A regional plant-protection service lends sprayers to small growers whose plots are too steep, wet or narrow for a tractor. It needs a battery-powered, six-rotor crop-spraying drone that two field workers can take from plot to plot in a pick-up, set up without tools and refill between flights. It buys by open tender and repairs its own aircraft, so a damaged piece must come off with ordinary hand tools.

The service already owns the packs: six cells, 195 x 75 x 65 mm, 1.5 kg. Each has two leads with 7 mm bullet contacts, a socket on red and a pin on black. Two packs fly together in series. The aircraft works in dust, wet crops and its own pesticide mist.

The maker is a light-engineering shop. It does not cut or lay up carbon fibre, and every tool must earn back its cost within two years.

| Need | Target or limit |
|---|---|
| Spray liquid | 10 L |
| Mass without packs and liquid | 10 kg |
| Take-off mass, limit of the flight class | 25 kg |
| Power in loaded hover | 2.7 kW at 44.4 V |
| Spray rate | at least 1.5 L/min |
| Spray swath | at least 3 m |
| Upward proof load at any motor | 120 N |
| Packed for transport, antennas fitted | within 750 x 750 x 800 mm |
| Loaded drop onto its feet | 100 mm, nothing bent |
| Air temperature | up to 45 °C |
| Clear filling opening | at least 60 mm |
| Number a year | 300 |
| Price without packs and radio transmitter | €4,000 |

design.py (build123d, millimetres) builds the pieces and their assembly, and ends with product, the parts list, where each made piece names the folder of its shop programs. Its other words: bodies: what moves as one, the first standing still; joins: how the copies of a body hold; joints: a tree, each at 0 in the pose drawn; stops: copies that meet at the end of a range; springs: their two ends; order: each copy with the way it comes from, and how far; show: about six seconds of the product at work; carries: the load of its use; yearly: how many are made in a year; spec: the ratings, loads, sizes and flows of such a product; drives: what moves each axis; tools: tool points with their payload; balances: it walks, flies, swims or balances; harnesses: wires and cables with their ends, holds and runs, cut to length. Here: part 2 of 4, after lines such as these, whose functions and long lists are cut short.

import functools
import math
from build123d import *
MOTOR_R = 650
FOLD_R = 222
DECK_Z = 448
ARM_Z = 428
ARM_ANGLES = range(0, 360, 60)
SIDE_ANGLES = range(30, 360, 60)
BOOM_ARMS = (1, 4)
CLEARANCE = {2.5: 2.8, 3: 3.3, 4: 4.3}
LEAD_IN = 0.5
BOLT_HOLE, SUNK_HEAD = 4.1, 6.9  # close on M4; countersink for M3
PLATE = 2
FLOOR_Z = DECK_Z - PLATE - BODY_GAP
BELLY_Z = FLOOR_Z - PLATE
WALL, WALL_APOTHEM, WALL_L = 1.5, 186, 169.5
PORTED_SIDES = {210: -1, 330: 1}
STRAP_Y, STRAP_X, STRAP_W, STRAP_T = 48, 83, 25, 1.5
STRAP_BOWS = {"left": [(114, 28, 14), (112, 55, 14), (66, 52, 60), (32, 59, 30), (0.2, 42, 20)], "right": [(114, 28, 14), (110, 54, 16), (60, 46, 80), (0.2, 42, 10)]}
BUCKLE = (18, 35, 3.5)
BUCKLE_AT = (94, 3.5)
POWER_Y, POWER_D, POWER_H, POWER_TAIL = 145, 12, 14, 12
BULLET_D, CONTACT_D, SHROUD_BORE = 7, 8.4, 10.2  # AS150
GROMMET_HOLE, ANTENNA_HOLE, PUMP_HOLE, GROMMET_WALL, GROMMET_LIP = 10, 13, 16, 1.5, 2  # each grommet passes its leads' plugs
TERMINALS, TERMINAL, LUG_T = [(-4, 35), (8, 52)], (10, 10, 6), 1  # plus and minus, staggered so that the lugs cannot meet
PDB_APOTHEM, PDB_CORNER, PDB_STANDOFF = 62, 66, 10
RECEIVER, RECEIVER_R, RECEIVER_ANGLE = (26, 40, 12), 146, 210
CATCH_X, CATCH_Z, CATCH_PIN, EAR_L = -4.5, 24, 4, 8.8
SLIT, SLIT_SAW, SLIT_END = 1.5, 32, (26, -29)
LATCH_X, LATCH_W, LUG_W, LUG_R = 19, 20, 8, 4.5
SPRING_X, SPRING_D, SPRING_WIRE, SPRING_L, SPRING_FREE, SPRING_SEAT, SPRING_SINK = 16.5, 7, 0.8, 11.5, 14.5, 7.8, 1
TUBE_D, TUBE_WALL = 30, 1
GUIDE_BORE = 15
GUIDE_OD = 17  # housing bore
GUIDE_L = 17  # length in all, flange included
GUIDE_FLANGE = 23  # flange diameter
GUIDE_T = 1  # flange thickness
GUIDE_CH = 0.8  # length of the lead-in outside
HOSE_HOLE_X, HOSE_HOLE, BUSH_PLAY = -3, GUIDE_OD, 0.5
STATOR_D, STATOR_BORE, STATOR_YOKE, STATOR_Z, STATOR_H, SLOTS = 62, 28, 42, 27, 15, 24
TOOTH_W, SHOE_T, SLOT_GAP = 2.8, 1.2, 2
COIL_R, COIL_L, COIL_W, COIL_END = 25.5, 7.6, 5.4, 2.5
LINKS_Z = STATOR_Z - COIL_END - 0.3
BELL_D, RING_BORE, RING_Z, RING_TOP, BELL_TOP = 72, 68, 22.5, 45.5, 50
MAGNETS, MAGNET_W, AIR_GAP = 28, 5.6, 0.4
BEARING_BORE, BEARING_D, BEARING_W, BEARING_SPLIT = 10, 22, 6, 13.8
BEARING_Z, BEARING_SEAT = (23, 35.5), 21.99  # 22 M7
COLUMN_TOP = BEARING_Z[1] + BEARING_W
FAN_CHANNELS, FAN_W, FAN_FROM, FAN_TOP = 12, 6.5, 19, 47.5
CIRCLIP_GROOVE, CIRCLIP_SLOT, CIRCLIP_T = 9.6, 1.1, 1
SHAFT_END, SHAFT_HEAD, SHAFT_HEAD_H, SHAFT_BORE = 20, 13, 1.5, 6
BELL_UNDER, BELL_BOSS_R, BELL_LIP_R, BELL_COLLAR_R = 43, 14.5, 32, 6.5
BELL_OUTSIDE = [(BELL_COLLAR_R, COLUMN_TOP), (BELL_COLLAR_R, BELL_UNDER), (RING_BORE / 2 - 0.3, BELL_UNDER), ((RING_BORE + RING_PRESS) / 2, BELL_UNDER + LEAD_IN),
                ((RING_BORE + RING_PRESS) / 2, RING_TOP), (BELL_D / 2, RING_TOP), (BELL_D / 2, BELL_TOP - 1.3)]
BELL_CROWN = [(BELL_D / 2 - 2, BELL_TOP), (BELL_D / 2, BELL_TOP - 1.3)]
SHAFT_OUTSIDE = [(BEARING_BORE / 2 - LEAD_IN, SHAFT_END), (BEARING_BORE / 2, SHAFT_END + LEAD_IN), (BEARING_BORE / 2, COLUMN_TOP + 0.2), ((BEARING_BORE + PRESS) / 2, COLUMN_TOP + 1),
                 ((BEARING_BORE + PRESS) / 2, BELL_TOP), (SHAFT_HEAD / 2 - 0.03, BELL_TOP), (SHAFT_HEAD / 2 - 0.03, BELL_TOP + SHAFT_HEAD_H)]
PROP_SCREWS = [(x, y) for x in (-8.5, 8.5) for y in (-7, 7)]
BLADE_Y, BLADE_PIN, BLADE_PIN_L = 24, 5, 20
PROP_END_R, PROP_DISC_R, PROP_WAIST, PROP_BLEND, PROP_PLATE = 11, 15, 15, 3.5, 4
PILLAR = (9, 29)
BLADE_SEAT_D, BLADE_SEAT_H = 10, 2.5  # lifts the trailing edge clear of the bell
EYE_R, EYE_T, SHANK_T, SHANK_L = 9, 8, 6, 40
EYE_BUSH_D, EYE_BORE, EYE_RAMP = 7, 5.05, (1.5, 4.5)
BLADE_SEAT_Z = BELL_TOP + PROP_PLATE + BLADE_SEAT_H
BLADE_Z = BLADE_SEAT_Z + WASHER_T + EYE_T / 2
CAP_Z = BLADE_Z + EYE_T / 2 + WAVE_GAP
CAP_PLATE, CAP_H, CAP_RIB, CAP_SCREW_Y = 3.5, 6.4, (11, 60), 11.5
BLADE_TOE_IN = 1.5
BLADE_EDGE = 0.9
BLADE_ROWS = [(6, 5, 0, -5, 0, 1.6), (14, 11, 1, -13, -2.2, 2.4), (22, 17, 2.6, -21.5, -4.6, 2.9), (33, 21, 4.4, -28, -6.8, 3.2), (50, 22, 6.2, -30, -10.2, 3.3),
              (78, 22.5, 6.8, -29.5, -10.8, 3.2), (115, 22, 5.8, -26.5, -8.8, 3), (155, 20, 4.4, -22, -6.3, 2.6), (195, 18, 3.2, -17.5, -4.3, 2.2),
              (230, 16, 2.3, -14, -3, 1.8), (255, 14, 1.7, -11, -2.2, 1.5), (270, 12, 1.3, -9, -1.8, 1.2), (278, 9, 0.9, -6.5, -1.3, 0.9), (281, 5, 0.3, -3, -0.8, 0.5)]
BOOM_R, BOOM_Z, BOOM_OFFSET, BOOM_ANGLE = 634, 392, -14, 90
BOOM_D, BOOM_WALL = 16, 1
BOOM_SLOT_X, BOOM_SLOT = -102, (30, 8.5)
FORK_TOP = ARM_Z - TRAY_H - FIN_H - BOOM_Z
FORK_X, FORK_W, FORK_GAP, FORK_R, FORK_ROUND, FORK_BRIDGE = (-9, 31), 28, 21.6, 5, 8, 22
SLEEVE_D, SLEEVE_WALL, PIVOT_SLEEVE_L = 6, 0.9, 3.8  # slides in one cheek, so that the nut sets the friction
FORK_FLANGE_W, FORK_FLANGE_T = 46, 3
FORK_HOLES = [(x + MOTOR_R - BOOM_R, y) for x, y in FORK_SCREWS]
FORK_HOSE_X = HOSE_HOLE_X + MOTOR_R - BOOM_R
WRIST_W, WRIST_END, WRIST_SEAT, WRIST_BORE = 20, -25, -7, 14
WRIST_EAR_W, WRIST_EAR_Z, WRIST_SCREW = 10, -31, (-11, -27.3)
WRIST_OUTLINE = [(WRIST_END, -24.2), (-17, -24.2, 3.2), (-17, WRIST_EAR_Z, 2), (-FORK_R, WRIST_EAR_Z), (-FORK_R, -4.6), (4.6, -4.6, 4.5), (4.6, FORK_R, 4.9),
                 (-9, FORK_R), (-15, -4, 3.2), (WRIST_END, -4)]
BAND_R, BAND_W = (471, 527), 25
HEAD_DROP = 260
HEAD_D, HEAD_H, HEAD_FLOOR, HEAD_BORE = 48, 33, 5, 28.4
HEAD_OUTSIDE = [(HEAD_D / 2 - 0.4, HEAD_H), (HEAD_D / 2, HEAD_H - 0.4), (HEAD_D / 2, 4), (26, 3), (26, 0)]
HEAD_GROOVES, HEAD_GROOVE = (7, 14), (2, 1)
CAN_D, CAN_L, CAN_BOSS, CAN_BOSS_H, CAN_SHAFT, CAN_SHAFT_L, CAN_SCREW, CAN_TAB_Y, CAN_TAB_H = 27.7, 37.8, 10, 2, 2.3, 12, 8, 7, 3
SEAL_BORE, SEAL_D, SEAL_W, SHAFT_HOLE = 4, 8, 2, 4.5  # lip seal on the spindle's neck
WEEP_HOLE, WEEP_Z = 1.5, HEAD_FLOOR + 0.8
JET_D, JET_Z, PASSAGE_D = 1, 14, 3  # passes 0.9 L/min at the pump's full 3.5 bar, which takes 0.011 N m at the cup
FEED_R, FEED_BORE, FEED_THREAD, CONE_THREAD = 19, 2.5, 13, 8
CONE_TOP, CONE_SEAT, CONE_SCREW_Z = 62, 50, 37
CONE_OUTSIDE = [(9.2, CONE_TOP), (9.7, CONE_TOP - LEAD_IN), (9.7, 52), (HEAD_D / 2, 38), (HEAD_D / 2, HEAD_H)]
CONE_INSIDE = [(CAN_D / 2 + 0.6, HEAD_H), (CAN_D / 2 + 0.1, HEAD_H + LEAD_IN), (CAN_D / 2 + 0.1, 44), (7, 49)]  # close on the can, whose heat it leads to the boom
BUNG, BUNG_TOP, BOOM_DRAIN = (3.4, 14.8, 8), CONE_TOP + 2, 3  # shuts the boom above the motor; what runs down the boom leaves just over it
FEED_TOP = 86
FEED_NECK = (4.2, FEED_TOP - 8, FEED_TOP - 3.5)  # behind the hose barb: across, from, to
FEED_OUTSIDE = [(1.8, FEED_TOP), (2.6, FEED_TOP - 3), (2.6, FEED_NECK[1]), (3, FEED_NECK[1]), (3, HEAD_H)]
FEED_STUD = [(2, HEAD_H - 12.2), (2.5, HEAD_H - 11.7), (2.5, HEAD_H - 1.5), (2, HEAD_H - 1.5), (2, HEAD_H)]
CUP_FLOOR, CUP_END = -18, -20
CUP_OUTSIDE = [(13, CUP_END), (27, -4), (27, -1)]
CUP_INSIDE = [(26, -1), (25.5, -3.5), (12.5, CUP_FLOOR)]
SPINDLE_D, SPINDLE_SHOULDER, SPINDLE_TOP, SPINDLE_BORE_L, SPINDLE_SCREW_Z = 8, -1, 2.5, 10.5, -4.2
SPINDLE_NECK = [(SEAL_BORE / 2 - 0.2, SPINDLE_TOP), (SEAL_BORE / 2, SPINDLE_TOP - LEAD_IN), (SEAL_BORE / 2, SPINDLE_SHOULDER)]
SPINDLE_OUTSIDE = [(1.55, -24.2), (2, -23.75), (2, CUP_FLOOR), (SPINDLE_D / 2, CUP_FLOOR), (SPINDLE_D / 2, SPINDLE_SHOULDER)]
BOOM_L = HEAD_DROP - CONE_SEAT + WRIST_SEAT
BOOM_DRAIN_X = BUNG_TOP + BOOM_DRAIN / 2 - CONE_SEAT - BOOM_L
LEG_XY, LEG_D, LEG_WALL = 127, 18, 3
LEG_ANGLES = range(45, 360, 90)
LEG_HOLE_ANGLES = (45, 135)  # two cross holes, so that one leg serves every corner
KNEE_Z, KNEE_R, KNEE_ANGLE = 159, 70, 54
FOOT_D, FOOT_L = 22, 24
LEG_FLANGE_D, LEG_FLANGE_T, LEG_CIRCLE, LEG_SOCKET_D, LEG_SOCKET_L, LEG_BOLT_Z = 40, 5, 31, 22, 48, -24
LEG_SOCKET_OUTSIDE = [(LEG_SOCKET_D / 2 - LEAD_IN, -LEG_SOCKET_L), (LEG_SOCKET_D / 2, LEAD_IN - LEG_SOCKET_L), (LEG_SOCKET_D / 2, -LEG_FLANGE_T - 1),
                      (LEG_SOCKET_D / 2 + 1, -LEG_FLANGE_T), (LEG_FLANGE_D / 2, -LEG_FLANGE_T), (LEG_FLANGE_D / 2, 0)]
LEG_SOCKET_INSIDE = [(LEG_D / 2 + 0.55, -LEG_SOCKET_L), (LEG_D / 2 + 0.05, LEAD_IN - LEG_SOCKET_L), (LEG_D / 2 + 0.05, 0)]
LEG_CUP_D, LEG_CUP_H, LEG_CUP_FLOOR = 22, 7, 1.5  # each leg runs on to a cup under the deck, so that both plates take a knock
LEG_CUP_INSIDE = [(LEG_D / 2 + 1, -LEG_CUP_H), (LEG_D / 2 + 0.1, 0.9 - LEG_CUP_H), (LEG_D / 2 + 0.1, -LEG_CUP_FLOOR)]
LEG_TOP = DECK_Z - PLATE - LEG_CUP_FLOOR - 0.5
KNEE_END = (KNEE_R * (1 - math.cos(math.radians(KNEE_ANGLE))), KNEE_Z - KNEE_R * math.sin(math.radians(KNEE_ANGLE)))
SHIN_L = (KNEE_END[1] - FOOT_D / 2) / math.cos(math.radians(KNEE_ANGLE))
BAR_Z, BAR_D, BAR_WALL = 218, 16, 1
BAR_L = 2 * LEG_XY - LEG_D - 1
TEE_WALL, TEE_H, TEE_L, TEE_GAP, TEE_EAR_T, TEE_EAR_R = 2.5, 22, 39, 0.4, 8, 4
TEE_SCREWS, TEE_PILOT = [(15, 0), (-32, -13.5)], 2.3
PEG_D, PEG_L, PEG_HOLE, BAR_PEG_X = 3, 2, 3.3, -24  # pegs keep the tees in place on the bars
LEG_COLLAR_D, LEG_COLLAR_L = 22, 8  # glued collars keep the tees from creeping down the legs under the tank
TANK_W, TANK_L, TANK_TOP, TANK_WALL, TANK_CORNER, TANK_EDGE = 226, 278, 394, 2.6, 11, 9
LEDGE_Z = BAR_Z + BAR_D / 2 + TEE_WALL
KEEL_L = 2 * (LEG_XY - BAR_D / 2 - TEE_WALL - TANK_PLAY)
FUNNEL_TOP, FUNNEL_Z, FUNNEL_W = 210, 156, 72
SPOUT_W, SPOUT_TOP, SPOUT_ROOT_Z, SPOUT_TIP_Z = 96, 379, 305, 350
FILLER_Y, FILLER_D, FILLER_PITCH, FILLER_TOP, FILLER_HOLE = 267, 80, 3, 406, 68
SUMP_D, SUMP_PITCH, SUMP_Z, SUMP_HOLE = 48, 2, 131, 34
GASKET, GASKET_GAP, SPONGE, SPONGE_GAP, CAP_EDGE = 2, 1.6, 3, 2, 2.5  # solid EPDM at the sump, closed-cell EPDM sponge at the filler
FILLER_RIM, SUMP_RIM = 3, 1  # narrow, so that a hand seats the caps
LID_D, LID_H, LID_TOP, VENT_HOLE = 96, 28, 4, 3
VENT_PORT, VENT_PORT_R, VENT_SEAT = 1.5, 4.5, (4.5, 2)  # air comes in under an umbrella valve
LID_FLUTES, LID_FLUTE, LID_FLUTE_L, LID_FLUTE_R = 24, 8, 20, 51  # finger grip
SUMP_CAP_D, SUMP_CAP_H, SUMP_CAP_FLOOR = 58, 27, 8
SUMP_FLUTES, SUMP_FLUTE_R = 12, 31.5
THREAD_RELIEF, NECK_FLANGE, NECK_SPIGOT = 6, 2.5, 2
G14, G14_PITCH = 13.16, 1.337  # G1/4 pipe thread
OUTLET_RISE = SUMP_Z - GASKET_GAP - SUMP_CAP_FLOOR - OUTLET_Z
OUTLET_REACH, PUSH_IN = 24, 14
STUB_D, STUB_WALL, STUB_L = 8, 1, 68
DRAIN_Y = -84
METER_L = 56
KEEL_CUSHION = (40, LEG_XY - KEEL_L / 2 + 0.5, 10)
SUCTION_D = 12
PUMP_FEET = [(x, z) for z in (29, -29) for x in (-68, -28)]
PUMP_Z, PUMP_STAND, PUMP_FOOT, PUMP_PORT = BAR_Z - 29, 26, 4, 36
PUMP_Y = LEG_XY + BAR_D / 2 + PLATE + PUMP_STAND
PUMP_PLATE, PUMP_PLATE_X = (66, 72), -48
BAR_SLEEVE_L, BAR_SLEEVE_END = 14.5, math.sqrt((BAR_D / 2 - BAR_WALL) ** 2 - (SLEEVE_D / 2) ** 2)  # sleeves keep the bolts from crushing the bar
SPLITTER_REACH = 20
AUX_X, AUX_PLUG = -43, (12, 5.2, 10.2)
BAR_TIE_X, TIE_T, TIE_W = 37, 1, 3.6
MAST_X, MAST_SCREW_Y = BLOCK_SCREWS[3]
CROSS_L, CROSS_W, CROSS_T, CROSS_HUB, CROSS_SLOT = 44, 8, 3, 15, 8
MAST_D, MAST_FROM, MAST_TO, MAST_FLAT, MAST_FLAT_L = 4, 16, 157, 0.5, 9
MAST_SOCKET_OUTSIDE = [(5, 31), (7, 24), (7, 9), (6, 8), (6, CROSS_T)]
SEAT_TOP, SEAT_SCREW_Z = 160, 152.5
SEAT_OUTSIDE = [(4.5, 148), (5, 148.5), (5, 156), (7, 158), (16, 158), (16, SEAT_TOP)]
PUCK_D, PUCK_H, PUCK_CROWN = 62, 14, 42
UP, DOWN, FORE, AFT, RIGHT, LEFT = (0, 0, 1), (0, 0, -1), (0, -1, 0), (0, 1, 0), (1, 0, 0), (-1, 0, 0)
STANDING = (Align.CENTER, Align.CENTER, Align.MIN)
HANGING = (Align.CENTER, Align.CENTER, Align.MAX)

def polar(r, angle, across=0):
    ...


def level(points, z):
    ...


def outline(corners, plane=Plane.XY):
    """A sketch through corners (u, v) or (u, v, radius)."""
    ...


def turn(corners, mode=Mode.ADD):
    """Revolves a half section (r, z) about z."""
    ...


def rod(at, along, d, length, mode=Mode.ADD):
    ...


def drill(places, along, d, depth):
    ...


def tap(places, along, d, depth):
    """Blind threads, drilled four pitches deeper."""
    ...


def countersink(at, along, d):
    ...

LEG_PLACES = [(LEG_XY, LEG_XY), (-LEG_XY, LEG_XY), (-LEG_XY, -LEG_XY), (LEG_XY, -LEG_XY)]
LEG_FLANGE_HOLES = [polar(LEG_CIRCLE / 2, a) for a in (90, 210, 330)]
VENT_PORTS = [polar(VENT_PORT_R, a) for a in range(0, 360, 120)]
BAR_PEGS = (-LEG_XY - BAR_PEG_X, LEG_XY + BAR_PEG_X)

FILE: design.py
def make_bell_cap():
    r = BEARING_BORE / 2
    with BuildPart() as cap:
        turn(BELL_OUTSIDE + BELL_CROWN[:1] + [(r + LEAD_IN, BELL_TOP), (r, BELL_TOP - LEAD_IN), (r, COLUMN_TOP)])
        with BuildSketch(Plane.XY.offset(BELL_UNDER)):  # room for the coils' ends
            Circle(BELL_LIP_R)
            Circle(BELL_BOSS_R, mode=Mode.SUBTRACT)
        extrude(amount=RING_TOP - BELL_UNDER, mode=Mode.SUBTRACT)
        with BuildSketch(Plane.XY.offset(BELL_UNDER)):  # the channels throw out air drawn up through the windings
            with PolarLocations(BELL_D / 2, FAN_CHANNELS):
                SlotCenterToCenter(BELL_D - 2 * FAN_FROM, FAN_W)
        extrude(amount=FAN_TOP - BELL_UNDER, mode=Mode.SUBTRACT)
        drill(level(PROP_SCREWS, BELL_TOP), DOWN, 3, BELL_TOP - BELL_UNDER)  # propeller seat: four M3 on a 22 circle
    return cap.part


def make_motor_shaft():
    top = BEARING_Z[0]
    with BuildPart() as shaft:
        turn([(0, SHAFT_END), *SHAFT_OUTSIDE, (0, BELL_TOP + SHAFT_HEAD_H)])
        with BuildSketch(Plane.XY.offset(top - CIRCLIP_SLOT)):  # DIN 471 groove
            Circle(BEARING_BORE)
            Circle(CIRCLIP_GROOVE / 2, mode=Mode.SUBTRACT)
        extrude(amount=CIRCLIP_SLOT, mode=Mode.SUBTRACT)
        drill([(0, 0, SHAFT_END)], UP, SHAFT_BORE, FAN_TOP - SHAFT_END)
    return shaft.part


def make_propeller_hub():
    with BuildPart() as hub:
        with BuildSketch(Plane.XY.offset(BELL_TOP)) as plate:
            SlotCenterToCenter(2 * BLADE_Y, 2 * PROP_END_R - 2, rotation=90)
            Circle(PROP_DISC_R)
            fillet([v for v in plate.vertices() if 1 < abs(v.Y) < PROP_DISC_R], 2 * PROP_BLEND)
        extrude(amount=PROP_PLATE)
        with BuildSketch(Plane.XY.offset(BELL_TOP)):
            RectangleRounded(*PILLAR, 3)
        extrude(amount=CAP_Z - BELL_TOP)
        with Locations((0, -BLADE_Y, BELL_TOP), (0, BLADE_Y, BELL_TOP)):
            Cylinder(BLADE_SEAT_D / 2, BLADE_SEAT_Z - BELL_TOP, align=STANDING)
        drill([(0, 0, BELL_TOP)], UP, SHAFT_HEAD, SHAFT_HEAD_H + 0.3)  # centres on the shaft's head
        drill(level(PROP_SCREWS, BELL_TOP), UP, CLEARANCE[3], PROP_PLATE)
        drill([(0, y, BELL_TOP) for y in (-BLADE_Y, BLADE_Y)], UP, BLADE_PIN, BLADE_SEAT_Z - BELL_TOP)
        tap([(0, y, CAP_Z) for y in (-CAP_SCREW_Y, CAP_SCREW_Y)], DOWN, 3, 7)
    return hub.part


def make_hub_cap():
    with BuildPart() as cap:
        with BuildSketch() as bone:
            Rectangle(PROP_WAIST, 2 * BLADE_Y)
            with GridLocations(0, 2 * BLADE_Y, 1, 2):
                Circle(PROP_END_R)
            fillet([v for v in bone.vertices() if abs(v.Y) < BLADE_Y - 1], 2 * PROP_BLEND)
        extrude(amount=CAP_PLATE)
        with BuildSketch():
            SlotOverall(CAP_RIB[1], CAP_RIB[0], rotation=90)
        extrude(amount=CAP_H)
        drill([(0, y, 0) for y in (-BLADE_Y, BLADE_Y)], UP, BLADE_PIN + 0.05, BELL_TOP + BLADE_PIN_L + 0.3 - CAP_Z)
        drill([(0, y, 0) for y in (-CAP_SCREW_Y, CAP_SCREW_Y)], UP, CLEARANCE[3], CAP_H)
        Hole(BLADE_PIN / 2)
    return cap.part


@functools.cache
def make_ccw_blade():
    side = [(-EYE_R - 1, EYE_T / 2), (EYE_RAMP[0], EYE_T / 2), (EYE_RAMP[1], SHANK_T / 2), (SHANK_L + 1, SHANK_T / 2)]
    with BuildPart() as root:
        with BuildSketch():  # the eye, thickest where the pin pulls, runs out in a pointed shank
            with BuildLine():
                ThreePointArc((0, EYE_R), (-EYE_R, 0), (0, -EYE_R))
                TangentArc((0, -EYE_R), (SHANK_L, -2), tangent=(1, 0))
                TangentArc((0, EYE_R), (SHANK_L, -2), tangent=(1, 0))
            make_face()
        extrude(amount=EYE_T, both=True)
        extrude(outline(side + [(x, -z) for x, z in side[::-1]], Plane.XZ), 2 * EYE_R, both=True, mode=Mode.INTERSECT)
        Cylinder(BLADE_SEAT_D / 2, EYE_T)
    with BuildPart() as blade:
        for span, y0, z0, y1, z1, back in BLADE_ROWS:
            lead, trail, land = Vector(y0, z0), Vector(y1, z1), Vector(0, BLADE_EDGE / 2)
            with BuildSketch(Plane.YZ.offset(span)):
                with BuildLine():
                    Bezier(lead + land, lead + (trail - lead) * 0.08 + Vector(0, 1.5 * back), lead + (trail - lead) * 0.5 + Vector(0, 1.2 * back), trail + land)
                    Polyline(trail + land, trail - land, lead - land, lead + land)
                make_face()
        loft()
        add(root.part)
        Hole(EYE_BUSH_D / 2)
    return blade.part


def make_blade_bush():
    return ring(EYE_BORE, EYE_BUSH_D, EYE_T)


def make_cw_blade():
    with BuildPart() as blade:
        add(make_ccw_blade())
        mirror(about=Plane.XZ, mode=Mode.REPLACE)
    return blade.part


# ---------------------------------------------------------------- Booms and atomizers


def make_boom_fork():
    x0, x1 = FORK_X
    with BuildPart() as fork:
        with BuildSketch(Plane(((x0 + x1) / 2, 0, FORK_TOP))):
            RectangleRounded(x1 - x0, FORK_FLANGE_W, 4)
        extrude(amount=-FORK_FLANGE_T)
        extrude(outline([(x0, FORK_TOP), (x0, -FORK_R, FORK_ROUND), (x1, -FORK_R), (x1, FORK_TOP)], Plane.XZ), FORK_W / 2, both=True)
        with BuildSketch(Plane((FORK_BRIDGE, 0, 0))):  # its ceiling stops the stowed boom, the bridge the lowered one
            RectangleRounded(2 * FORK_W, FORK_GAP, 5.5, align=(Align.MAX, Align.CENTER))
        extrude(amount=FORK_R, both=True, mode=Mode.SUBTRACT)
        drill([(FORK_HOSE_X, 0, 0)], UP, HOSE_HOLE + BUSH_PLAY, FORK_TOP)
        drill(level(FORK_HOLES, 0), UP, CLEARANCE[3], FORK_TOP)
        drill([(0, 0, 0)], FORE, BOLT_HOLE, FORK_W)
        drill([(0, 0, 0)], AFT, SLEEVE_D + 0.1, FORK_W)
    return fork.part


def make_boom_knuckle():
    with BuildPart() as knuckle:
        with BuildSketch(Plane.YZ) as section:
            with Locations((0, BOOM_OFFSET)):
                Circle(WRIST_W / 2)
                Rectangle(WRIST_W, WRIST_W, align=(Align.CENTER, Align.MIN))
                Rectangle(WRIST_EAR_W, BOOM_OFFSET - WRIST_EAR_Z, align=(Align.CENTER, Align.MAX))
            fillet([v for v in section.vertices() if WRIST_EAR_Z + 1 < v.Y < BOOM_OFFSET - 1], 4.2)
        extrude(amount=-WRIST_END, both=True)
        extrude(outline(WRIST_OUTLINE, Plane.XZ), WRIST_W, both=True, mode=Mode.INTERSECT)
        drill([(WRIST_END, 0, BOOM_OFFSET)], RIGHT, BOOM_D + 0.05, WRIST_SEAT - WRIST_END)
        drill([(WRIST_END, 0, BOOM_OFFSET)], RIGHT, WRIST_BORE, -WRIST_END)
        countersink((WRIST_END, 0, BOOM_OFFSET), RIGHT, BOOM_D + 2 * LEAD_IN)
        with Locations((0, 0, BOOM_OFFSET)):
            Box(-2 * WRIST_END, SLIT, WRIST_W, align=HANGING, mode=Mode.SUBTRACT)
        drill([(0, -WRIST_W / 2, 0)], AFT, BOLT_HOLE, WRIST_W)
        x, z = WRIST_SCREW
        drill([(x, 0, z)], AFT, 3, WRIST_W)
        drill([(x, 0, z)], FORE, CLEARANCE[3], WRIST_W)
        drill([(x, 0.3 - WRIST_EAR_W / 2, z)], FORE, 6, WRIST_W)
    return knuckle.part


def make_pivot_sleeve():
    return ring(SLEEVE_D - 2 * SLEEVE_WALL, SLEEVE_D, PIVOT_SLEEVE_L)


def make_boom_tube():
    with BuildPart() as tube:
        rod((0, 0, 0), LEFT, BOOM_D, BOOM_L)
        drill([(0, 0, 0)], LEFT, BOOM_D - 2 * BOOM_WALL, BOOM_L)
        with BuildSketch(Plane((BOOM_SLOT_X - WRIST_SEAT, 0, 0))):  # the hose comes out here
            SlotOverall(*BOOM_SLOT)
        extrude(amount=BOOM_D, mode=Mode.SUBTRACT)
        drill([(BOOM_DRAIN_X, 0, -BOOM_D)], UP, BOOM_DRAIN, 2 * BOOM_D)
    return tube.part


def make_atomizer_housing():
    wide, deep = HEAD_GROOVE
    with BuildPart() as housing:
        turn([(0, HEAD_H), *HEAD_OUTSIDE, (0, 0)])
        with BuildSketch(*[Plane.XY.offset(z) for z in HEAD_GROOVES]):
            Circle(HEAD_D)
            Circle(HEAD_D / 2 - deep, mode=Mode.SUBTRACT)
        extrude(amount=wide, mode=Mode.SUBTRACT)
        drill([(0, 0, HEAD_FLOOR)], UP, HEAD_BORE, HEAD_H)
        countersink((0, 0, HEAD_H), DOWN, HEAD_BORE + 2 * LEAD_IN)
        drill([(0, 0, HEAD_FLOOR)], DOWN, CAN_BOSS + 0.1, CAN_BOSS_H)
        drill([(0, 0, 0)], UP, SEAL_D, SEAL_W)
        drill([(0, 0, 0)], UP, SHAFT_HOLE, HEAD_FLOOR)
        drill([(0, y, 0) for y in (-CAN_SCREW, CAN_SCREW)], UP, CLEARANCE[2.5], HEAD_FLOOR)
        drill([(0, 0, WEEP_Z)], LEFT, WEEP_HOLE, HEAD_D)
        drill([(FEED_R, 0, 0)], UP, PASSAGE_D, JET_Z)  # the liquid's passage down the wall
        with Locations((FEED_R, 0, JET_Z)):
            Cone(PASSAGE_D / 2, 0, 0.3 * PASSAGE_D, align=STANDING, mode=Mode.SUBTRACT)
        drill([(FEED_R, 0, 0)], UP, JET_D, HEAD_H)
        tap([(FEED_R, 0, HEAD_H)], DOWN, 5, FEED_THREAD)
        tap([(0, y, HEAD_H) for y in (-FEED_R, FEED_R)], DOWN, 2.5, CONE_THREAD)
    return housing.part


def make_atomizer_cone():
    with BuildPart() as cone:
        turn(CONE_OUTSIDE + CONE_INSIDE + [(CONE_INSIDE[-1][0], CONE_TOP)])
        drill([(0, 0, CONE_SEAT)], UP, BOOM_D + 0.1, CONE_TOP)
        countersink((0, 0, CONE_TOP), DOWN, BOOM_D + 0.8)
        drill([(FEED_R, 0, HEAD_H)], UP, 6.2, CONE_TOP)
        drill([(0, y, HEAD_H) for y in (-FEED_R, FEED_R)], UP, CLEARANCE[2.5], CONE_TOP)
        drill([(0, y, CONE_SCREW_Z) for y in (-FEED_R, FEED_R)], UP, 5, CONE_TOP)
    return cone.part


def make_feed_pipe():
    with BuildPart() as pipe:
        turn([(FEED_BORE / 2, FEED_TOP), *FEED_OUTSIDE, *FEED_STUD[::-1], (FEED_BORE / 2, FEED_STUD[0][1])])
        d, low, high = FEED_NECK
        turn([(d / 2, low), (d, low), (d, high), (d / 2, high)], Mode.SUBTRACT)
    return pipe.part


def make_spray_cup():
    with BuildPart() as cup:
        turn([(BOLT_HOLE / 2, CUP_END), *CUP_OUTSIDE, *CUP_INSIDE, (BOLT_HOLE / 2, CUP_FLOOR)])
    return cup.part


def make_cup_spindle():
    with BuildPart() as spindle:
        turn([(0, SPINDLE_OUTSIDE[0][1]), *SPINDLE_OUTSIDE, *SPINDLE_NECK[::-1], (0, SPINDLE_TOP)])
        drill([(0, 0, SPINDLE_TOP)], DOWN, CAN_SHAFT + 0.05, SPINDLE_BORE_L)
        drill([(0, 0, SPINDLE_TOP)], DOWN, CAN_SHAFT - 0.1, SPINDLE_BORE_L + 0.5)
        drill([(SPINDLE_D, 0, SPINDLE_SCREW_Z)], LEFT, 3, 2 * SPINDLE_D)  # two set screws, for balance
    return spindle.part


# ---------------------------------------------------------------- Landing gear


def make_leg_socket():
    with BuildPart() as socket:
        turn(LEG_SOCKET_OUTSIDE + LEG_SOCKET_INSIDE[::-1])
        drill(level(LEG_FLANGE_HOLES, 0), DOWN, 3, LEG_FLANGE_T)
        drill([(0, -LEG_SOCKET_D, LEG_BOLT_Z)], AFT, BOLT_HOLE, 2 * LEG_SOCKET_D)
    return socket.part


def make_leg_cup():
    with BuildPart() as cup:
        turn([(0, 0), (LEG_CUP_D / 2, 0), (LEG_CUP_D / 2, -LEG_CUP_H), *LEG_CUP_INSIDE, (0, -LEG_CUP_FLOOR)])
    return cup.part


def make_leg():
    with BuildPart() as leg:
        with BuildLine(Plane.XZ):
            thigh = Line((0, LEG_TOP), (0, KNEE_Z))
            TangentArc(thigh @ 1, KNEE_END, tangent=(0, -1))
            PolarLine(KNEE_END, SHIN_L, KNEE_ANGLE - 90)
        with BuildSketch(Plane.XY.offset(LEG_TOP)):
            Circle(LEG_D / 2)
            Circle(LEG_D / 2 - LEG_WALL, mode=Mode.SUBTRACT)
        sweep()
        for angle in LEG_HOLE_ANGLES:
            drill([(*polar(-LEG_D, angle), BELLY_Z + LEG_BOLT_Z)], (*polar(1, angle), 0), BOLT_HOLE, 2 * LEG_D)
    return leg.part


def make_leg_collar():
    return ring(LEG_D + 0.1, LEG_COLLAR_D, LEG_COLLAR_L)


def make_front_bar():
    with BuildPart() as bar:
        rod((-BAR_L / 2, 0, 0), RIGHT, BAR_D, BAR_L)
        drill([(-BAR_L / 2, 0, 0)], RIGHT, BAR_D - 2 * BAR_WALL, BAR_L)
        drill([(x, -BAR_D, 0) for x in BAR_PEGS], AFT, PEG_HOLE, 2 * BAR_D)
    return bar.part


def make_rear_bar():
    with BuildPart() as bar:
        add(make_front_bar())
        drill([(x, 0, 0) for x, _ in PUMP_FEET[:2]], AFT, CLEARANCE[4], BAR_D)
        drill([(x, 0, 0) for x, _ in PUMP_FEET[:2]], FORE, SLEEVE_D + 0.2, BAR_D)
    return bar.part


@functools.cache
def tee_skin():
    """Half a tee clamp, parting face down: the leg lies along y, the bar along -x."""
    leg_r, bar_r = LEG_D / 2 + TEE_WALL, BAR_D / 2 + TEE_WALL
    with BuildPart() as skin:
        revolve(outline([(0, -TEE_H / 2 - 0.6), (leg_r, -TEE_H / 2), (leg_r, TEE_H / 2), (0, TEE_H / 2 + 0.6)]), Axis.Y)
        revolve(outline([(0, 0), (0, bar_r), (-TEE_L, bar_r), (-TEE_L - 0.6, 0)]), Axis.X)
        with BuildSketch():
            for (x, y), root in zip(TEE_SCREWS, ((leg_r - 1, 0), (TEE_SCREWS[1][0], 1 - bar_r))):
                SlotCenterPoint(root, (x, y), 2 * TEE_EAR_R)
        extrude(amount=TEE_EAR_T, taper=2)
        split(bisect_by=Plane.XY.offset(TEE_GAP))
    return skin.part


def tee_half(hole):
    with BuildPart() as half:
        add(tee_skin())
        drill([(0, -TEE_H, 0)], AFT, LEG_D, 2 * TEE_H)
        drill([(0, 0, 0)], LEFT, BAR_D, 2 * TEE_L)
        drill(level(TEE_SCREWS, 0), UP, hole, TEE_EAR_T)
    return half.part


def make_right_tee_half():
    with BuildPart() as half:
        add(tee_half(CLEARANCE[3]))
        rod((BAR_PEG_X, 0, BAR_D / 2 - PEG_L), UP, PEG_D, PEG_L + 1)
    return half.part


def make_left_tee_half():
    with BuildPart() as half:
        add(tee_half(TEE_PILOT))
        mirror(about=Plane.YZ, mode=Mode.REPLACE)
    return half.part


# ---------------------------------------------------------------- Tank


@functools.cache
def tank_body(wall=0):
    """The tank's outside, or with a wall the room inside it. Its ledges lie on the tee clamps, its keel between them."""
    end, keel, ledge, top, corner = TANK_L / 2 - wall, KEEL_L / 2 - wall, LEDGE_Z + wall, TANK_TOP - wall, TANK_CORNER - wall
    side = [(keel, FUNNEL_Z), (keel, ledge, 6 + wall), (end, ledge, corner), (end, top, corner)]
    crease, tip = FUNNEL_TOP + 0.55 * wall, FILLER_Y + SPOUT_W / 2
    with BuildPart() as spout:
        with BuildSketch(Plane.XY.offset(SPOUT_TOP - wall)):
            SlotCenterPoint((0, TANK_L / 2 + 30), (0, FILLER_Y), SPOUT_W - 2 * wall)
        extrude(amount=LEDGE_Z - SPOUT_TOP)
        split(bisect_by=Plane((0, TANK_L / 2, SPOUT_ROOT_Z), z_dir=(0, SPOUT_ROOT_Z - SPOUT_TIP_Z, tip - TANK_L / 2)).offset(wall))
        fillet([e for f in spout.faces() if abs(f.normal_at().Z) > 0.5 for e in f.edges()], 7 - wall)
    with BuildPart() as tank:
        extrude(outline(side + [(-c[0], *c[1:]) for c in side[::-1]], Plane.YZ), TANK_W / 2 - wall, both=True)
        fillet([e for f in tank.faces().filter_by(Axis.X) for e in f.edges() if e.center().Z > FUNNEL_Z + 1], TANK_EDGE - wall)
        split(bisect_by=Plane.XY.offset(crease))
        with BuildSketch(Plane.XY.offset(crease)):
            RectangleRounded(TANK_W - 2 * wall, 2 * keel, TANK_EDGE - wall)
        with BuildSketch(Plane.XY.offset(FUNNEL_Z + wall)):
            RectangleRounded(FUNNEL_W - 0.6 * wall, FUNNEL_W - 0.6 * wall, TANK_EDGE - 0.3 * wall)
        loft(ruled=True)
        add(spout.part)
        fillet(next(f for f in tank.faces() if f.inner_wires()).inner_wires()[0].edges(), 3 + wall)
    return tank.part


def make_tank():
    with BuildPart() as tank:
        add(tank_body())
        drill([(0, FILLER_Y, SPOUT_TOP)], DOWN, FILLER_HOLE + 2 * NECK_SPIGOT, 2 * TANK_WALL)
        drill([(0, 0, FUNNEL_Z)], UP, SUMP_HOLE + 2 * NECK_SPIGOT, 2 * TANK_WALL)
        add(tank_body(TANK_WALL), mode=Mode.SUBTRACT)
    return tank.part


def neck_outside(d, pitch, bore, rim, length):
    """A spin-welded neck from its mouth to its flange: sealing rim, thread, relief, flange. z = 0 lies on the tank."""
    root, relief = d / 2 - 0.7 * pitch, NECK_FLANGE + THREAD_RELIEF
    return [(bore / 2 + rim, length), (bore / 2 + rim + 0.5, length - 1), (root, length - 1), (d / 2, length - 1 - 0.7 * pitch), (d / 2, relief), (root, relief), (root, NECK_FLANGE), (d / 2 + 1, NECK_FLANGE), (d / 2 + 1, 0)]


def neck(d, pitch, bore, rim, length):
    r = bore / 2
    with BuildPart() as fitting:
        turn([(r, length), *neck_outside(d, pitch, bore, rim, length), (r + NECK_SPIGOT, 0), (r + NECK_SPIGOT, -TANK_WALL), (r, -TANK_WALL)])
    return fitting.part


def make_filler_neck():
    return neck(FILLER_D, FILLER_PITCH, FILLER_HOLE, FILLER_RIM, FILLER_TOP - SPOUT_TOP)


def make_sump_neck():
    return neck(SUMP_D, SUMP_PITCH, SUMP_HOLE, SUMP_RIM, FUNNEL_Z - SUMP_Z)

def screw_cap(d, high, top, thread_d, hole):
    """Origin: the face that the gasket lies on; the mouth is toward -z."""
    r, mouth = thread_d / 2, top - high
    turn([(hole / 2, 0), (hole / 2, top), (d / 2 - CAP_EDGE, top), (d / 2, top - CAP_EDGE), (d / 2, mouth), (r, mouth), (r, -THREAD_RELIEF), (r + 0.5, -THREAD_RELIEF), (r + 0.5, 0)])


def make_filler_cap():
    with BuildPart() as cap:
        screw_cap(LID_D, LID_H, LID_TOP, FILLER_D, VENT_HOLE)
        with Locations((0, 0, LID_TOP)), PolarLocations(LID_FLUTE_R, LID_FLUTES):
            Hole(LID_FLUTE / 2, LID_FLUTE_L)
        drill([(0, 0, LID_TOP)], DOWN, *VENT_SEAT)
        drill(level(VENT_PORTS, 0), UP, VENT_PORT, LID_TOP)
    return cap.part


def make_sump_cap():
    with BuildPart() as cap:
        screw_cap(SUMP_CAP_D, SUMP_CAP_H, SUMP_CAP_FLOOR, SUMP_D, G14)
        with Locations((0, 0, SUMP_CAP_FLOOR)), PolarLocations(SUMP_FLUTE_R, SUMP_FLUTES):
            Hole(LID_FLUTE / 2, LID_FLUTE_L)
    return cap.part


def ring(bore, d, t):
    with BuildPart() as washer:
        Cylinder(d / 2, t, align=STANDING)
        Hole(bore / 2)
    return washer.part


def make_filler_gasket():
    return ring(FILLER_HOLE, FILLER_D + 1.8, SPONGE)


def make_sump_gasket():
    return ring(SUMP_HOLE - 4, SUMP_D - 1, GASKET)


def make_pump_plate():
    with BuildPart() as plate:
        with BuildSketch(Plane((PUMP_PLATE_X, 0, 0))):
            RectangleRounded(*PUMP_PLATE, 6)
        extrude(amount=PLATE)
        drill(level(PUMP_FEET, 0), UP, CLEARANCE[4], PLATE)
    return plate.part


def make_bar_sleeve():
    return ring(SLEEVE_D - 2 * SLEEVE_WALL, SLEEVE_D, BAR_SLEEVE_L)


def make_stub_tube():
    return ring(STUB_D - 2 * STUB_WALL, STUB_D, STUB_L)


# ---------------------------------------------------------------- Masts


def make_mast_foot():
    with BuildPart() as foot:
        with BuildSketch():
            Circle(CROSS_HUB / 2)
            for angle in (0, 90):
                SlotOverall(CROSS_L, CROSS_W, rotation=angle)
            with PolarLocations(MAST_SCREW_Y, 4):
                SlotOverall(CROSS_SLOT, CLEARANCE[3], mode=Mode.SUBTRACT)
        extrude(amount=CROSS_T)
        Hole(CLEARANCE[3] / 2)
        countersink((0, 0, 0), UP, SUNK_HEAD)
    return foot.part


def make_mast_socket():
    top = MAST_SOCKET_OUTSIDE[0][1]
    with BuildPart() as socket:
        turn([(0, top), *MAST_SOCKET_OUTSIDE, (0, CROSS_T)])
        drill([(0, 0, MAST_FROM)], UP, MAST_D + 0.1, top)
        tap([(0, 0, CROSS_T)], UP, 3, 7)
    return socket.part


def make_mast_rod():
    with BuildPart() as mast:
        rod((0, 0, MAST_FROM), UP, MAST_D, MAST_TO - MAST_FROM)
        with Locations((0, MAST_D / 2, MAST_TO)):  # flat for the seat's set screw
            Box(MAST_D, 2 * MAST_FLAT, MAST_FLAT_L, align=HANGING, mode=Mode.SUBTRACT)
    return mast.part


def make_antenna_seat():
    with BuildPart() as seat:
        turn([(0, SEAT_OUTSIDE[0][1]), *SEAT_OUTSIDE, (0, SEAT_TOP)])
        drill([(0, 0, MAST_TO)], DOWN, MAST_D + 0.1, MAST_TO)
        drill([(0, 0, SEAT_SCREW_Z)], AFT, 3, PUCK_D)
    return seat.part


def make_latch_spring():
    return ring(SPRING_D - 2 * SPRING_WIRE, SPRING_D, SPRING_L)


# ---------------------------------------------------------------- Bought parts

BUTTON_HEADS = {2.5: (4.7, 1.4, 1.5), 3: (5.7, 1.65, 2), 4: (7.6, 2.2, 2.5)}  # across, high, key
CAP_HEADS = {2.5: (4.5, 2.5, 2), 3: (5.5, 3, 2.5)}
NUTS = {4: (7, 3.2, 5)}  # across flats, hexagon, over all


def key_socket(z, key, depth):
    with BuildSketch(Plane.XY.offset(z)) as hexagon:
        RegularPolygon(key / 2, 6, major_radius=False)
    extrude(hexagon.sketch, -depth, mode=Mode.SUBTRACT)


def shank(d, length):
    return [(0, -length), (0.38 * d, -length), (d / 2, 0.12 * d - length)]


@functools.cache
def make_button_screw(d, length):
    across, high, key = BUTTON_HEADS[d]
    with BuildPart() as screw:
        turn([*shank(d, length), (d / 2, 0), (across / 2, 0), (across / 2, 0.5 * high, 0.7 * high), (0.22 * across, high), (0, high)])
        key_socket(high, key, 0.6 * high)
    return screw.part


@functools.cache
def make_cap_screw(d, length):
    across, high, key = CAP_HEADS[d]
    with BuildPart() as screw:
        turn([*shank(d, length), (d / 2, 0), (across / 2, 0), (across / 2, 0.9 * high), (0.45 * across, high), (0, high)])
        key_socket(high, key, 0.55 * high)
    return screw.part


def make_tapping_screw():
    with BuildPart() as screw:
        turn([(0, -16), (0.3, -16), (1.45, -13.7), (1.45, 0), (2.75, 0), (2.75, 2.4, 1.1), (0, 2.4)])
        with Locations((0, 0, 2.4)), PolarLocations(0, 2, angular_range=180):
            Box(3, 0.6, 1.5, align=HANGING, mode=Mode.SUBTRACT)
    return screw.part


def make_sunk_screw():
    with BuildPart() as screw:
        turn([*shank(3, 8), (1.5, -1.86), (3.36, 0), (0, 0)])
        key_socket(0, 2, 1.3)
    return screw.part


def make_set_screw():
    with BuildPart() as screw:
        turn([*shank(3, 3), (1.5, 0), (0, 0)])
        key_socket(0, 1.5, 1.2)
    return screw.part


def make_shoulder_screw(d, length, thread_l):
    r = d / 2 - 0.02
    with BuildPart() as screw:
        turn([*shank(d - 1, length + thread_l), ((d - 1) / 2, -length), (r, -length), (r, 0), (r + 1.5, 0), (r + 1.5, 2.2), (r + 1.2, 2.5), (0, 2.5)])
        key_socket(2.5, d / 2, 1.8)
    return screw.part


def make_dowel():
    with BuildPart() as pin:
        Cylinder(BLADE_PIN / 2, BLADE_PIN_L, align=STANDING)
        chamfer(pin.edges().filter_by(GeomType.CIRCLE), LEAD_IN)
    return pin.part


def nut_body(d):
    flats, high, _ = NUTS[d]
    with BuildSketch() as hexagon:
        RegularPolygon(flats / 2, 6, major_radius=False)
    extrude(hexagon.sketch, high)


@functools.cache
def make_lock_nut(d):
    flats, high, over_all = NUTS[d]
    with BuildPart() as nut:
        nut_body(d)
        turn([(0, high), (0.47 * flats, high), (0.4 * flats, over_all), (0, over_all)])
        Hole(d / 2)
    return nut.part


def make_dome_nut():
    with BuildPart() as nut:
        nut_body(4)
        turn([(0, 3.2), (3.3, 3.2), (3.3, 8, 3.1), (0, 8)])
        drill([(0, 0, 0)], UP, 4, 4.8)
    return nut.part


def make_standoff(stud=0):
    with BuildPart() as standoff:
        with BuildSketch():
            RegularPolygon(2.75, 6, major_radius=False)
        extrude(amount=PDB_STANDOFF)
        drill([(0, 0, PDB_STANDOFF)], DOWN, 3, 6 if stud else PDB_STANDOFF)
        if stud:
            rod((0, 0, 0), DOWN, 3, stud)
    return standoff.part


def make_terminal():
    with BuildPart() as terminal:
        Box(*TERMINAL, align=STANDING)  # its solder pins are left out
        Hole(2)
    return terminal.part


def make_grommet(panel, hole):
    bore, waist, lip = hole / 2 - GROMMET_WALL, hole / 2, hole / 2 + GROMMET_LIP
    half = [(waist, panel / 2), (lip, panel / 2), (lip, panel / 2 + GROMMET_WALL, 1), (bore, panel / 2 + GROMMET_WALL, 1)]
    with BuildPart() as grommet:
        turn(half + [(c[0], -c[1], *c[2:]) for c in half[::-1]])
    return grommet.part


def make_guide_bush():
    with BuildPart() as bush:
        with Locations((0, 0, GUIDE_T - GUIDE_L)):
            Cylinder(GUIDE_OD / 2, GUIDE_L, align=(Align.CENTER, Align.CENTER, Align.MIN))
        chamfer(bush.edges().filter_by(GeomType.CIRCLE).sort_by(Axis.Z)[0], GUIDE_CH, GUIDE_CH * math.tan(math.radians(30)), reference=bush.faces().filter_by(GeomType.CYLINDER)[0])
        Cylinder(GUIDE_FLANGE / 2, GUIDE_T, align=(Align.CENTER, Align.CENTER, Align.MIN))
        Cylinder(GUIDE_BORE / 2, 3 * GUIDE_L, mode=Mode.SUBTRACT)
        rims = bush.edges().filter_by(GeomType.CIRCLE)
        chamfer(rims.group_by(Axis.Z)[-1].sort_by(SortBy.RADIUS)[0], 0.3 * GUIDE_T)
        fillet(rims.group_by(Axis.Z)[-1].sort_by(SortBy.RADIUS)[-1], 0.2 * GUIDE_T)
    return bush.part


def make_blanking_plug():
    r = HOSE_HOLE / 2
    with BuildPart() as plug:
        turn([(0, 1.2), (r + 1.5, 1.2, 0.8), (r + 1.5, 0), (r + 0.3, 0), (r + 0.3, -4.7), (r + 0.8, -4.7), (r - 0.5, -6.5), (6, -6.5), (6, 0), (0, 0)])
    return plug.part


def make_pad(length, width, t):
    with BuildPart() as pad:
        Box(length, width, t, align=STANDING)
    return pad.part


def make_keel_cushion():
    with BuildPart() as pad:
        Box(*KEEL_CUSHION, align=(Align.CENTER, Align.MIN, Align.CENTER))
        drill([(-BAR_L / 2, 0, 0)], RIGHT, BAR_D, BAR_L)
    return pad.part


def make_stator_core():
    with BuildPart() as core:
        with BuildSketch(Plane.XY.offset(STATOR_Z)):
            Circle(STATOR_D / 2)
            Circle(STATOR_D / 2 - SHOE_T, mode=Mode.SUBTRACT)
            with PolarLocations(STATOR_D / 2, SLOTS, 180 / SLOTS):
                Rectangle(4 * SHOE_T, SLOT_GAP, mode=Mode.SUBTRACT)
            with PolarLocations(COIL_R, SLOTS):
                Rectangle((STATOR_D - STATOR_YOKE) / 2, TOOTH_W)
            Circle(STATOR_YOKE / 2)
            Circle(STATOR_BORE / 2, mode=Mode.SUBTRACT)
        extrude(amount=STATOR_H)
    return core.part


def make_stator_winding():
    with BuildPart() as coil:
        with BuildSketch(Plane((COIL_R, 0, STATOR_Z + STATOR_H / 2), AFT, RIGHT)):
            RectangleRounded(COIL_W, STATOR_H + 2 * COIL_END, 2)
            Rectangle(TOOTH_W, STATOR_H, mode=Mode.SUBTRACT)
        extrude(amount=COIL_L / 2, both=True)
    with BuildPart() as winding:
        with BuildSketch(Plane.XY.offset(LINKS_Z)):  # the links from coil to coil
            Circle(COIL_R + 3)
            Circle(COIL_R - 3, mode=Mode.SUBTRACT)
        extrude(amount=1)
        with PolarLocations(0, SLOTS):
            add(coil.part)
    return winding.part


def make_magnet_ring():
    face = STATOR_D / 2 + AIR_GAP
    with BuildPart() as rotor:
        turn([(RING_BORE / 2, RING_Z), (BELL_D / 2 - 0.4, RING_Z), (BELL_D / 2, RING_Z + 0.4), (BELL_D / 2, RING_TOP), (RING_BORE / 2, RING_TOP)])
        with Locations((0, 0, STATOR_Z)), PolarLocations(face, MAGNETS):
            Box(RING_BORE / 2 - face + 0.2, MAGNET_W, STATOR_H, align=(Align.MIN, Align.CENTER, Align.MIN))
    return rotor.part


def make_bearing_outer():
    split_r, r = BEARING_SPLIT / 2 + 0.15, BEARING_D / 2
    half = [(split_r, 0.2), (9.6, 0.2), (9.6, 0), (r - 0.3, 0), (r, 0.3)]
    with BuildPart() as race:
        turn(half + [(u, BEARING_W - v) for u, v in half[::-1]])
    return race.part


def make_circlip():
    r = CIRCLIP_GROOVE / 2
    with BuildPart() as clip:
        with BuildSketch():
            with Locations((0, 0.36)):
                Circle(r + 1.45)
            with Locations((-2.7, -5.9), (2.7, -5.9)):
                Circle(1.7)
                Circle(0.75, mode=Mode.SUBTRACT)
            Circle(r, mode=Mode.SUBTRACT)
            Rectangle(2.4, 10, align=(Align.CENTER, Align.MAX), mode=Mode.SUBTRACT)
        extrude(amount=CIRCLIP_T)
    return clip.part


def make_can_motor():
    with BuildPart() as motor:
        Cylinder(CAN_D / 2, CAN_L, align=STANDING)
        fillet(motor.edges().filter_by(GeomType.CIRCLE), 0.8)
        rod((0, 0, 0), DOWN, CAN_BOSS, CAN_BOSS_H)
        rod((0, 0, CAN_L), UP, CAN_BOSS - 2, CAN_BOSS_H)
        with Locations((0, -CAN_TAB_Y, CAN_L), (0, CAN_TAB_Y, CAN_L)):
            Box(2.8, 0.5, CAN_TAB_H, align=STANDING)
        drill([(0, 0, -CAN_BOSS_H)], UP, CAN_SHAFT + 0.04, CAN_L)
        drill([(0, -CAN_SCREW, 0), (0, CAN_SCREW, 0)], UP, 2.5, 5)
    return motor.part


def make_can_shaft():
    with BuildPart() as shaft:
        rod((0, 0, -CAN_SHAFT_L), UP, CAN_SHAFT, CAN_SHAFT_L + CAN_L - CAN_BOSS_H - 0.1)
    return shaft.part


def make_shaft_seal():
    lip, r = SEAL_BORE / 2, SEAL_D / 2 + 0.1
    with BuildPart() as seal:
        turn([(r, 0), (r, SEAL_W), (lip + 0.3, SEAL_W), (lip, 0.5), (lip, 0.2), (lip + 0.4, 0.2), (lip + 0.7, 1.2), (r - 0.8, 1.2), (r - 0.8, 0)])
    return seal.part


def band(corners, plane, width):
    """Webbing that runs round inside an outline."""
    with BuildPart() as webbing:
        with BuildSketch(plane):
            add(outline(corners))
            offset(amount=-STRAP_T, mode=Mode.SUBTRACT)
        extrude(amount=width / 2, both=True)
    return webbing.part


def make_battery_strap(side):
    out, under, over = STRAP_X + STRAP_T / 2, -PLATE - STRAP_T, BUCKLE_AT[1] - STRAP_T
    return band([(0.2, under, 1.7), (out, under, 1.7), (out, over, 0.5), (BUCKLE_AT[0] - 1, over, 4), *STRAP_BOWS[side]], Plane.XZ, STRAP_W)


def make_buckle():
    length, width, bar = BUCKLE
    with BuildPart() as buckle:
        with BuildSketch():
            RectangleRounded(length, width, 3)
            RectangleRounded(length - 2 * bar, width - 2 * bar, 1, mode=Mode.SUBTRACT)
        extrude(amount=bar)
        chamfer(buckle.edges().group_by(Axis.Z)[-1], 0.7)
    return buckle.part


def wrap(hull, t, width):
    """A band along x, drawn tight round a sketch."""
    with BuildPart() as strap:
        with BuildSketch(Plane.YZ):
            add(hull)
            offset(amount=t)
            add(hull, mode=Mode.SUBTRACT)
        extrude(amount=width / 2, both=True)
    return strap.part


def make_boom_band():
    drop = ARM_Z - BOOM_Z - BOOM_OFFSET
    lean = -math.degrees(math.asin((TUBE_D - BOOM_D) / 2 / drop))
    (u0, v0), (u1, v1) = polar(TUBE_D / 2, lean), polar(BOOM_D / 2, lean)
    with BuildSketch() as hull:
        Circle(TUBE_D / 2)
        Polygon((u0, v0), (-u0, v0), (-u1, v1 - drop), (u1, v1 - drop), align=None)
        with Locations((0, -drop)):
            Circle(BOOM_D / 2)
    return wrap(hull.sketch, STRAP_T, BAND_W)


def make_plug_tie():
    r, (_, thick, high) = BAR_D / 2, AUX_PLUG
    half = [(r, r, r - 0.1), (-2, r, r), (-r - thick, high / 2, 0.5)]
    return wrap(outline(half + [(u, -v, blend) for u, v, blend in half[::-1]]), TIE_T, TIE_W)


def make_bar_tie():
    with BuildPart() as loop:
        rod((-TIE_W / 2, 0, 0), RIGHT, BAR_D + 2 * TIE_T, TIE_W)
        with Locations((0, 0, -BAR_D / 2)):
            Box(TIE_W + 2, 5, 4, align=HANGING)
        drill([(-TIE_W, 0, 0)], RIGHT, BAR_D + 0.02, 2 * TIE_W)
    return loop.part


def make_power_socket(male):
    r, bore = POWER_D / 2 - 0.05, CONTACT_D / 2
    with BuildPart() as housing:
        turn([(bore, POWER_H), (r, POWER_H, 0.6), (r, -PLATE), (r + 1.5, -PLATE), (r + 1.5, -PLATE - 4), (bore, -PLATE - 4)])
        if male:
            drill([(0, 0, 0)], UP, SHROUD_BORE, POWER_H)
    return housing.part


def make_power_contact(male):
    with BuildPart() as contact:
        rod((0, 0, 0), DOWN, CONTACT_D, POWER_TAIL + 4)
        rod((0, 0, 0), UP, BULLET_D if male else CONTACT_D, POWER_H - 1.5)
        if not male:
            drill([(0, 0, 0)], UP, BULLET_D, POWER_H)
    return contact.part


def make_antenna():
    r, crown = PUCK_D / 2, PUCK_CROWN / 2
    with BuildPart() as puck:
        turn([(0, 0), (r - 3, 0, 2), (r, 4, 2), (r, 10, 3), (crown + 0.6, PUCK_H - 1), (crown + 0.3, PUCK_H - 1.6), (crown, PUCK_H - 0.8), (crown / 2, PUCK_H, 60), (0, PUCK_H)])
    return puck.part


def make_box_unit(length, width, high, ports):
    with BuildPart() as unit:
        with BuildSketch():
            RectangleRounded(length, width, 3)
        extrude(amount=high)
        chamfer(unit.edges().group_by(Axis.Z)[-1], 1)
        for x, y, out, pins in ports:  # JST GH sockets
            with Locations(Plane((x, y, high / 2), UP, out)):
                Box(4.4, 1.25 * pins + 1.5, 3.2, align=HANGING, mode=Mode.SUBTRACT)
    return unit.part


def make_aux_plug():
    x, y, z = (size / 2 for size in AUX_PLUG)
    with BuildPart() as plug:
        extrude(outline([(-y, -z, 0.5), (y, -z, 0.5), (y, z, 2), (-y, z, 2)], Plane.YZ), x, both=True)
        drill([(x, 0, -2.5), (x, 0, 2.5)], LEFT, 2, x)
    return plug.part


def make_foot():
    r = FOOT_D / 2
    with BuildPart() as foot:
        Sphere(r)
        rod((0, 0, 0), UP, FOOT_D, FOOT_L)
        drill([(0, 0, 0)], UP, LEG_D - 0.6, FOOT_L)
    return foot.part


def make_vent_valve():
    barb = LID_TOP - VENT_SEAT[1]
    with BuildPart() as valve:
        turn([(0, LID_TOP), (1.2, LID_TOP), (2, barb), (VENT_HOLE / 2 + 0.05, barb), (VENT_HOLE / 2 + 0.05, 0), (7, 0), (7, -0.5), (2, -2), (0, -2)])
    return valve.part


def make_strainer():
    r = SUMP_HOLE / 2 - 2
    with BuildPart() as basket:
        turn([(r + 0.4, 0), (r + 0.4, 4), (r - 2, 26), (0, 26), (0, 25), (r - 3, 25), (r - 1, 4), (r - 1, 0)])
        with Locations((0, 0, 14)), PolarLocations(r, 12):
            Box(10, 1.5, 17, mode=Mode.SUBTRACT)
    return basket.part


def push_in_body(ports):
    """A push-in fitting's body about the origin; ports: (direction, reach, tube's diameter)."""
    Sphere(max(tube for *_, tube in ports) / 2 + 3.5)
    for along, reach, tube in ports:
        rod((0, 0, 0), along, tube + 6, reach)
    for along, reach, tube in ports:
        drill([Vector(along) * -2], along, tube - 2.2, reach + 2)
        drill([Vector(along) * (reach - PUSH_IN)], along, tube, PUSH_IN)


def make_outlet_tee():
    with BuildPart() as tee:
        push_in_body([(FORE, OUTLET_REACH, STUB_D), (AFT, OUTLET_REACH, SUCTION_D)])
        with BuildSketch(Plane.XY.offset(OUTLET_RISE)):
            RegularPolygon(8.5, 6, major_radius=False)
        extrude(amount=-6)
        rod((0, 0, OUTLET_RISE), UP, G14, SUMP_CAP_FLOOR - 1)
        drill([(0, 0, 0)], UP, 8, 2 * OUTLET_REACH)
    return tee.part


def make_drain_valve():
    with BuildPart() as valve:
        push_in_body([(AFT, -DRAIN_Y - OUTLET_REACH - STUB_L + 2 * PUSH_IN, STUB_D)])
        rod((0, 0, 4), UP, 17, 10)
        drill([(0, 0, 6)], UP, STUB_D, PUSH_IN)  # shut until a tube is pushed in
    return valve.part


def make_check_valve():
    with BuildPart() as valve:
        rod((0, 0, 0), UP, STUB_D, STUB_L)
        rod((0, 0, PUSH_IN + 4), UP, 15, STUB_L - 2 * PUSH_IN - 8)
        Hole(STUB_D / 2 - STUB_WALL)
    return valve.part


def make_splitter():
    with BuildPart() as tee:
        push_in_body([(DOWN, SPLITTER_REACH, STUB_D), (LEFT, SPLITTER_REACH, 6), (RIGHT, SPLITTER_REACH, 6)])
    return tee.part


def make_flow_meter():
    with BuildPart() as meter:
        rod((0, -PUSH_IN, 0), AFT, SUCTION_D, METER_L)
        rod((0, 4, 0), AFT, 18, METER_L - 4)
        rod((0, 24, -11), UP, 32, 24)
        drill([(0, -PUSH_IN, 0)], AFT, 8, METER_L + PUSH_IN)
        drill([(0, METER_L, 0)], FORE, SUCTION_D, PUSH_IN)  # push-in socket for 12 mm hose
    return meter.part


def make_pump_motor():
    with BuildPart() as motor:
        revolve(outline([(-16, 0), (-16, 25), (-42, 25), (-42, 21), (-101, 21, 3), (-101, 0)]), Axis.X)
        with Locations((PUMP_PLATE_X, PUMP_FOOT / 2 - PUMP_STAND, 0)):
            Box(54, PUMP_FOOT, 70)
            Box(46, 10, 24, align=(Align.CENTER, Align.MIN, Align.CENTER))
        revolve(outline([(-16, 0), (-16, 18), (-38, 18), (-38, 3.02), (-46, 3.02), (-46, 11), (-88, 11), (-88, 3.02), (-95.1, 3.02), (-95.1, 0)]), Axis.X, mode=Mode.SUBTRACT)
        drill([(x, -PUMP_STAND, z) for x, z in PUMP_FEET], AFT, CLEARANCE[4], PUMP_FOOT)
    return motor.part


def make_pump_rotor():
    with BuildPart() as rotor:
        rod((-20, 0, 0), LEFT, 6, 75)
        rod((-46.1, 0, 0), LEFT, 21, 40)
        rod((-22, 0, 1.5), LEFT, 22, 8)  # the eccentric that works the diaphragm
    return rotor.part


def make_pump_head():
    with BuildPart() as head:
        with BuildSketch(Plane.YZ.offset(-16)):
            RectangleRounded(48, 48, 9)
        extrude(amount=38)
        chamfer(head.edges().group_by(Axis.X)[-1], 3)
        rod((0, 0, 0), DOWN, 18, PUMP_PORT)
        rod((0, 0, 0), UP, 14, PUMP_PORT)
        drill([(0, 0, -PUMP_PORT)], UP, 6.5, 2 * PUMP_PORT)
        drill([(0, 0, PUMP_PORT)], DOWN, STUB_D, PUSH_IN)
        drill([(0, 0, -PUMP_PORT)], UP, SUCTION_D, PUSH_IN)  # push-in socket for 12 mm hose
    return head.part


# ---------------------------------------------------------------- Where everything sits


def seat(at, out):
    """The place of a screw, nut or fitting at a point, its head toward out."""
    return Plane(at, z_dir=out).location


def copies(piece, frames, places=(Location(),)):
    return [frame * place * piece for frame in frames for place in places]


def seats(points, z, out=UP):
    return [seat(at, out) for at in level(points, z)]


ARMS = [Rot(0, 0, angle) for angle in ARM_ANGLES]
HINGES = [arm * Pos(FOLD_R, 0, ARM_Z) for arm in ARMS]
LATCHES = [hinge * Pos(LATCH_X, 0, CATCH_Z) for hinge in HINGES]
MOTORS = [arm * Pos(MOTOR_R, 0, ARM_Z) for arm in ARMS]
TRAYS = [motor * Rot(180, 0, 0) for motor in MOTORS]
BLADE_PINS = [(0, BLADE_Y), (0, -BLADE_Y)]
STOWED = [Pos(0, y, BLADE_Z) * Rot(0, 0, 180 + math.copysign(BLADE_TOE_IN, y)) for _, y in BLADE_PINS]
BOOMS = [ARMS[n - 1] * Pos(BOOM_R, 0, BOOM_Z) for n in BOOM_ARMS]
HEADS = [boom * Plane((-HEAD_DROP, 0, BOOM_OFFSET), UP, RIGHT).location for boom in BOOMS]
MASTS = [ARMS[n - 1] * Pos(FOLD_R + MAST_X, 0, DECK_Z) * Rot(0, 0, -ARM_ANGLES[n - 1]) for n in BOOM_ARMS]
WALLS = {a: Rot(0, 0, a) * Pos(WALL_APOTHEM, 0, FLOOR_Z) * Rot(0, 0, 90 * PORTED_SIDES.get(a, 1)) * Rot(90, 0, 0) for a in SIDE_ANGLES}
LEGS = [Pos(x, y) * Rot(0, 0, a) for (x, y), a in zip(LEG_PLACES, LEG_ANGLES)]
TEES = [Pos(x, y, BAR_Z) * Rot(0, 0, 0 if x > 0 else 180) * Rot(90, 0, 0) for x, y in LEG_PLACES]
LEG_BOLTS = [seat((x, y, BELLY_Z + LEG_BOLT_Z), (0, y, 0)) for x, y in LEG_PLACES]
STRAPS = {side: [Pos(0, y, DECK_Z + PLATE) * Rot(0, 0, a) for y in (-STRAP_Y, STRAP_Y)] for side, a in (("left", 180), ("right", 0))}
ANKLE = Pos(KNEE_END[0], 0, KNEE_END[1]) * Rot(0, -KNEE_ANGLE, 0) * Pos(0, 0, -SHIN_L)
PUMP = Pos(0, PUMP_Y, PUMP_Z)
BAR_SLEEVES = [seat((x, LEG_XY + BAR_SLEEVE_END, BAR_Z), FORE) for x, _ in PUMP_FEET[:2]]
RADIO = Rot(0, 0, RECEIVER_ANGLE) * Pos(RECEIVER_R, 0, FLOOR_Z)
AUX = Pos(AUX_X, -LEG_XY - BAR_D / 2 - AUX_PLUG[1] / 2, BAR_Z)
OVER = Rot(180, 0, 0)
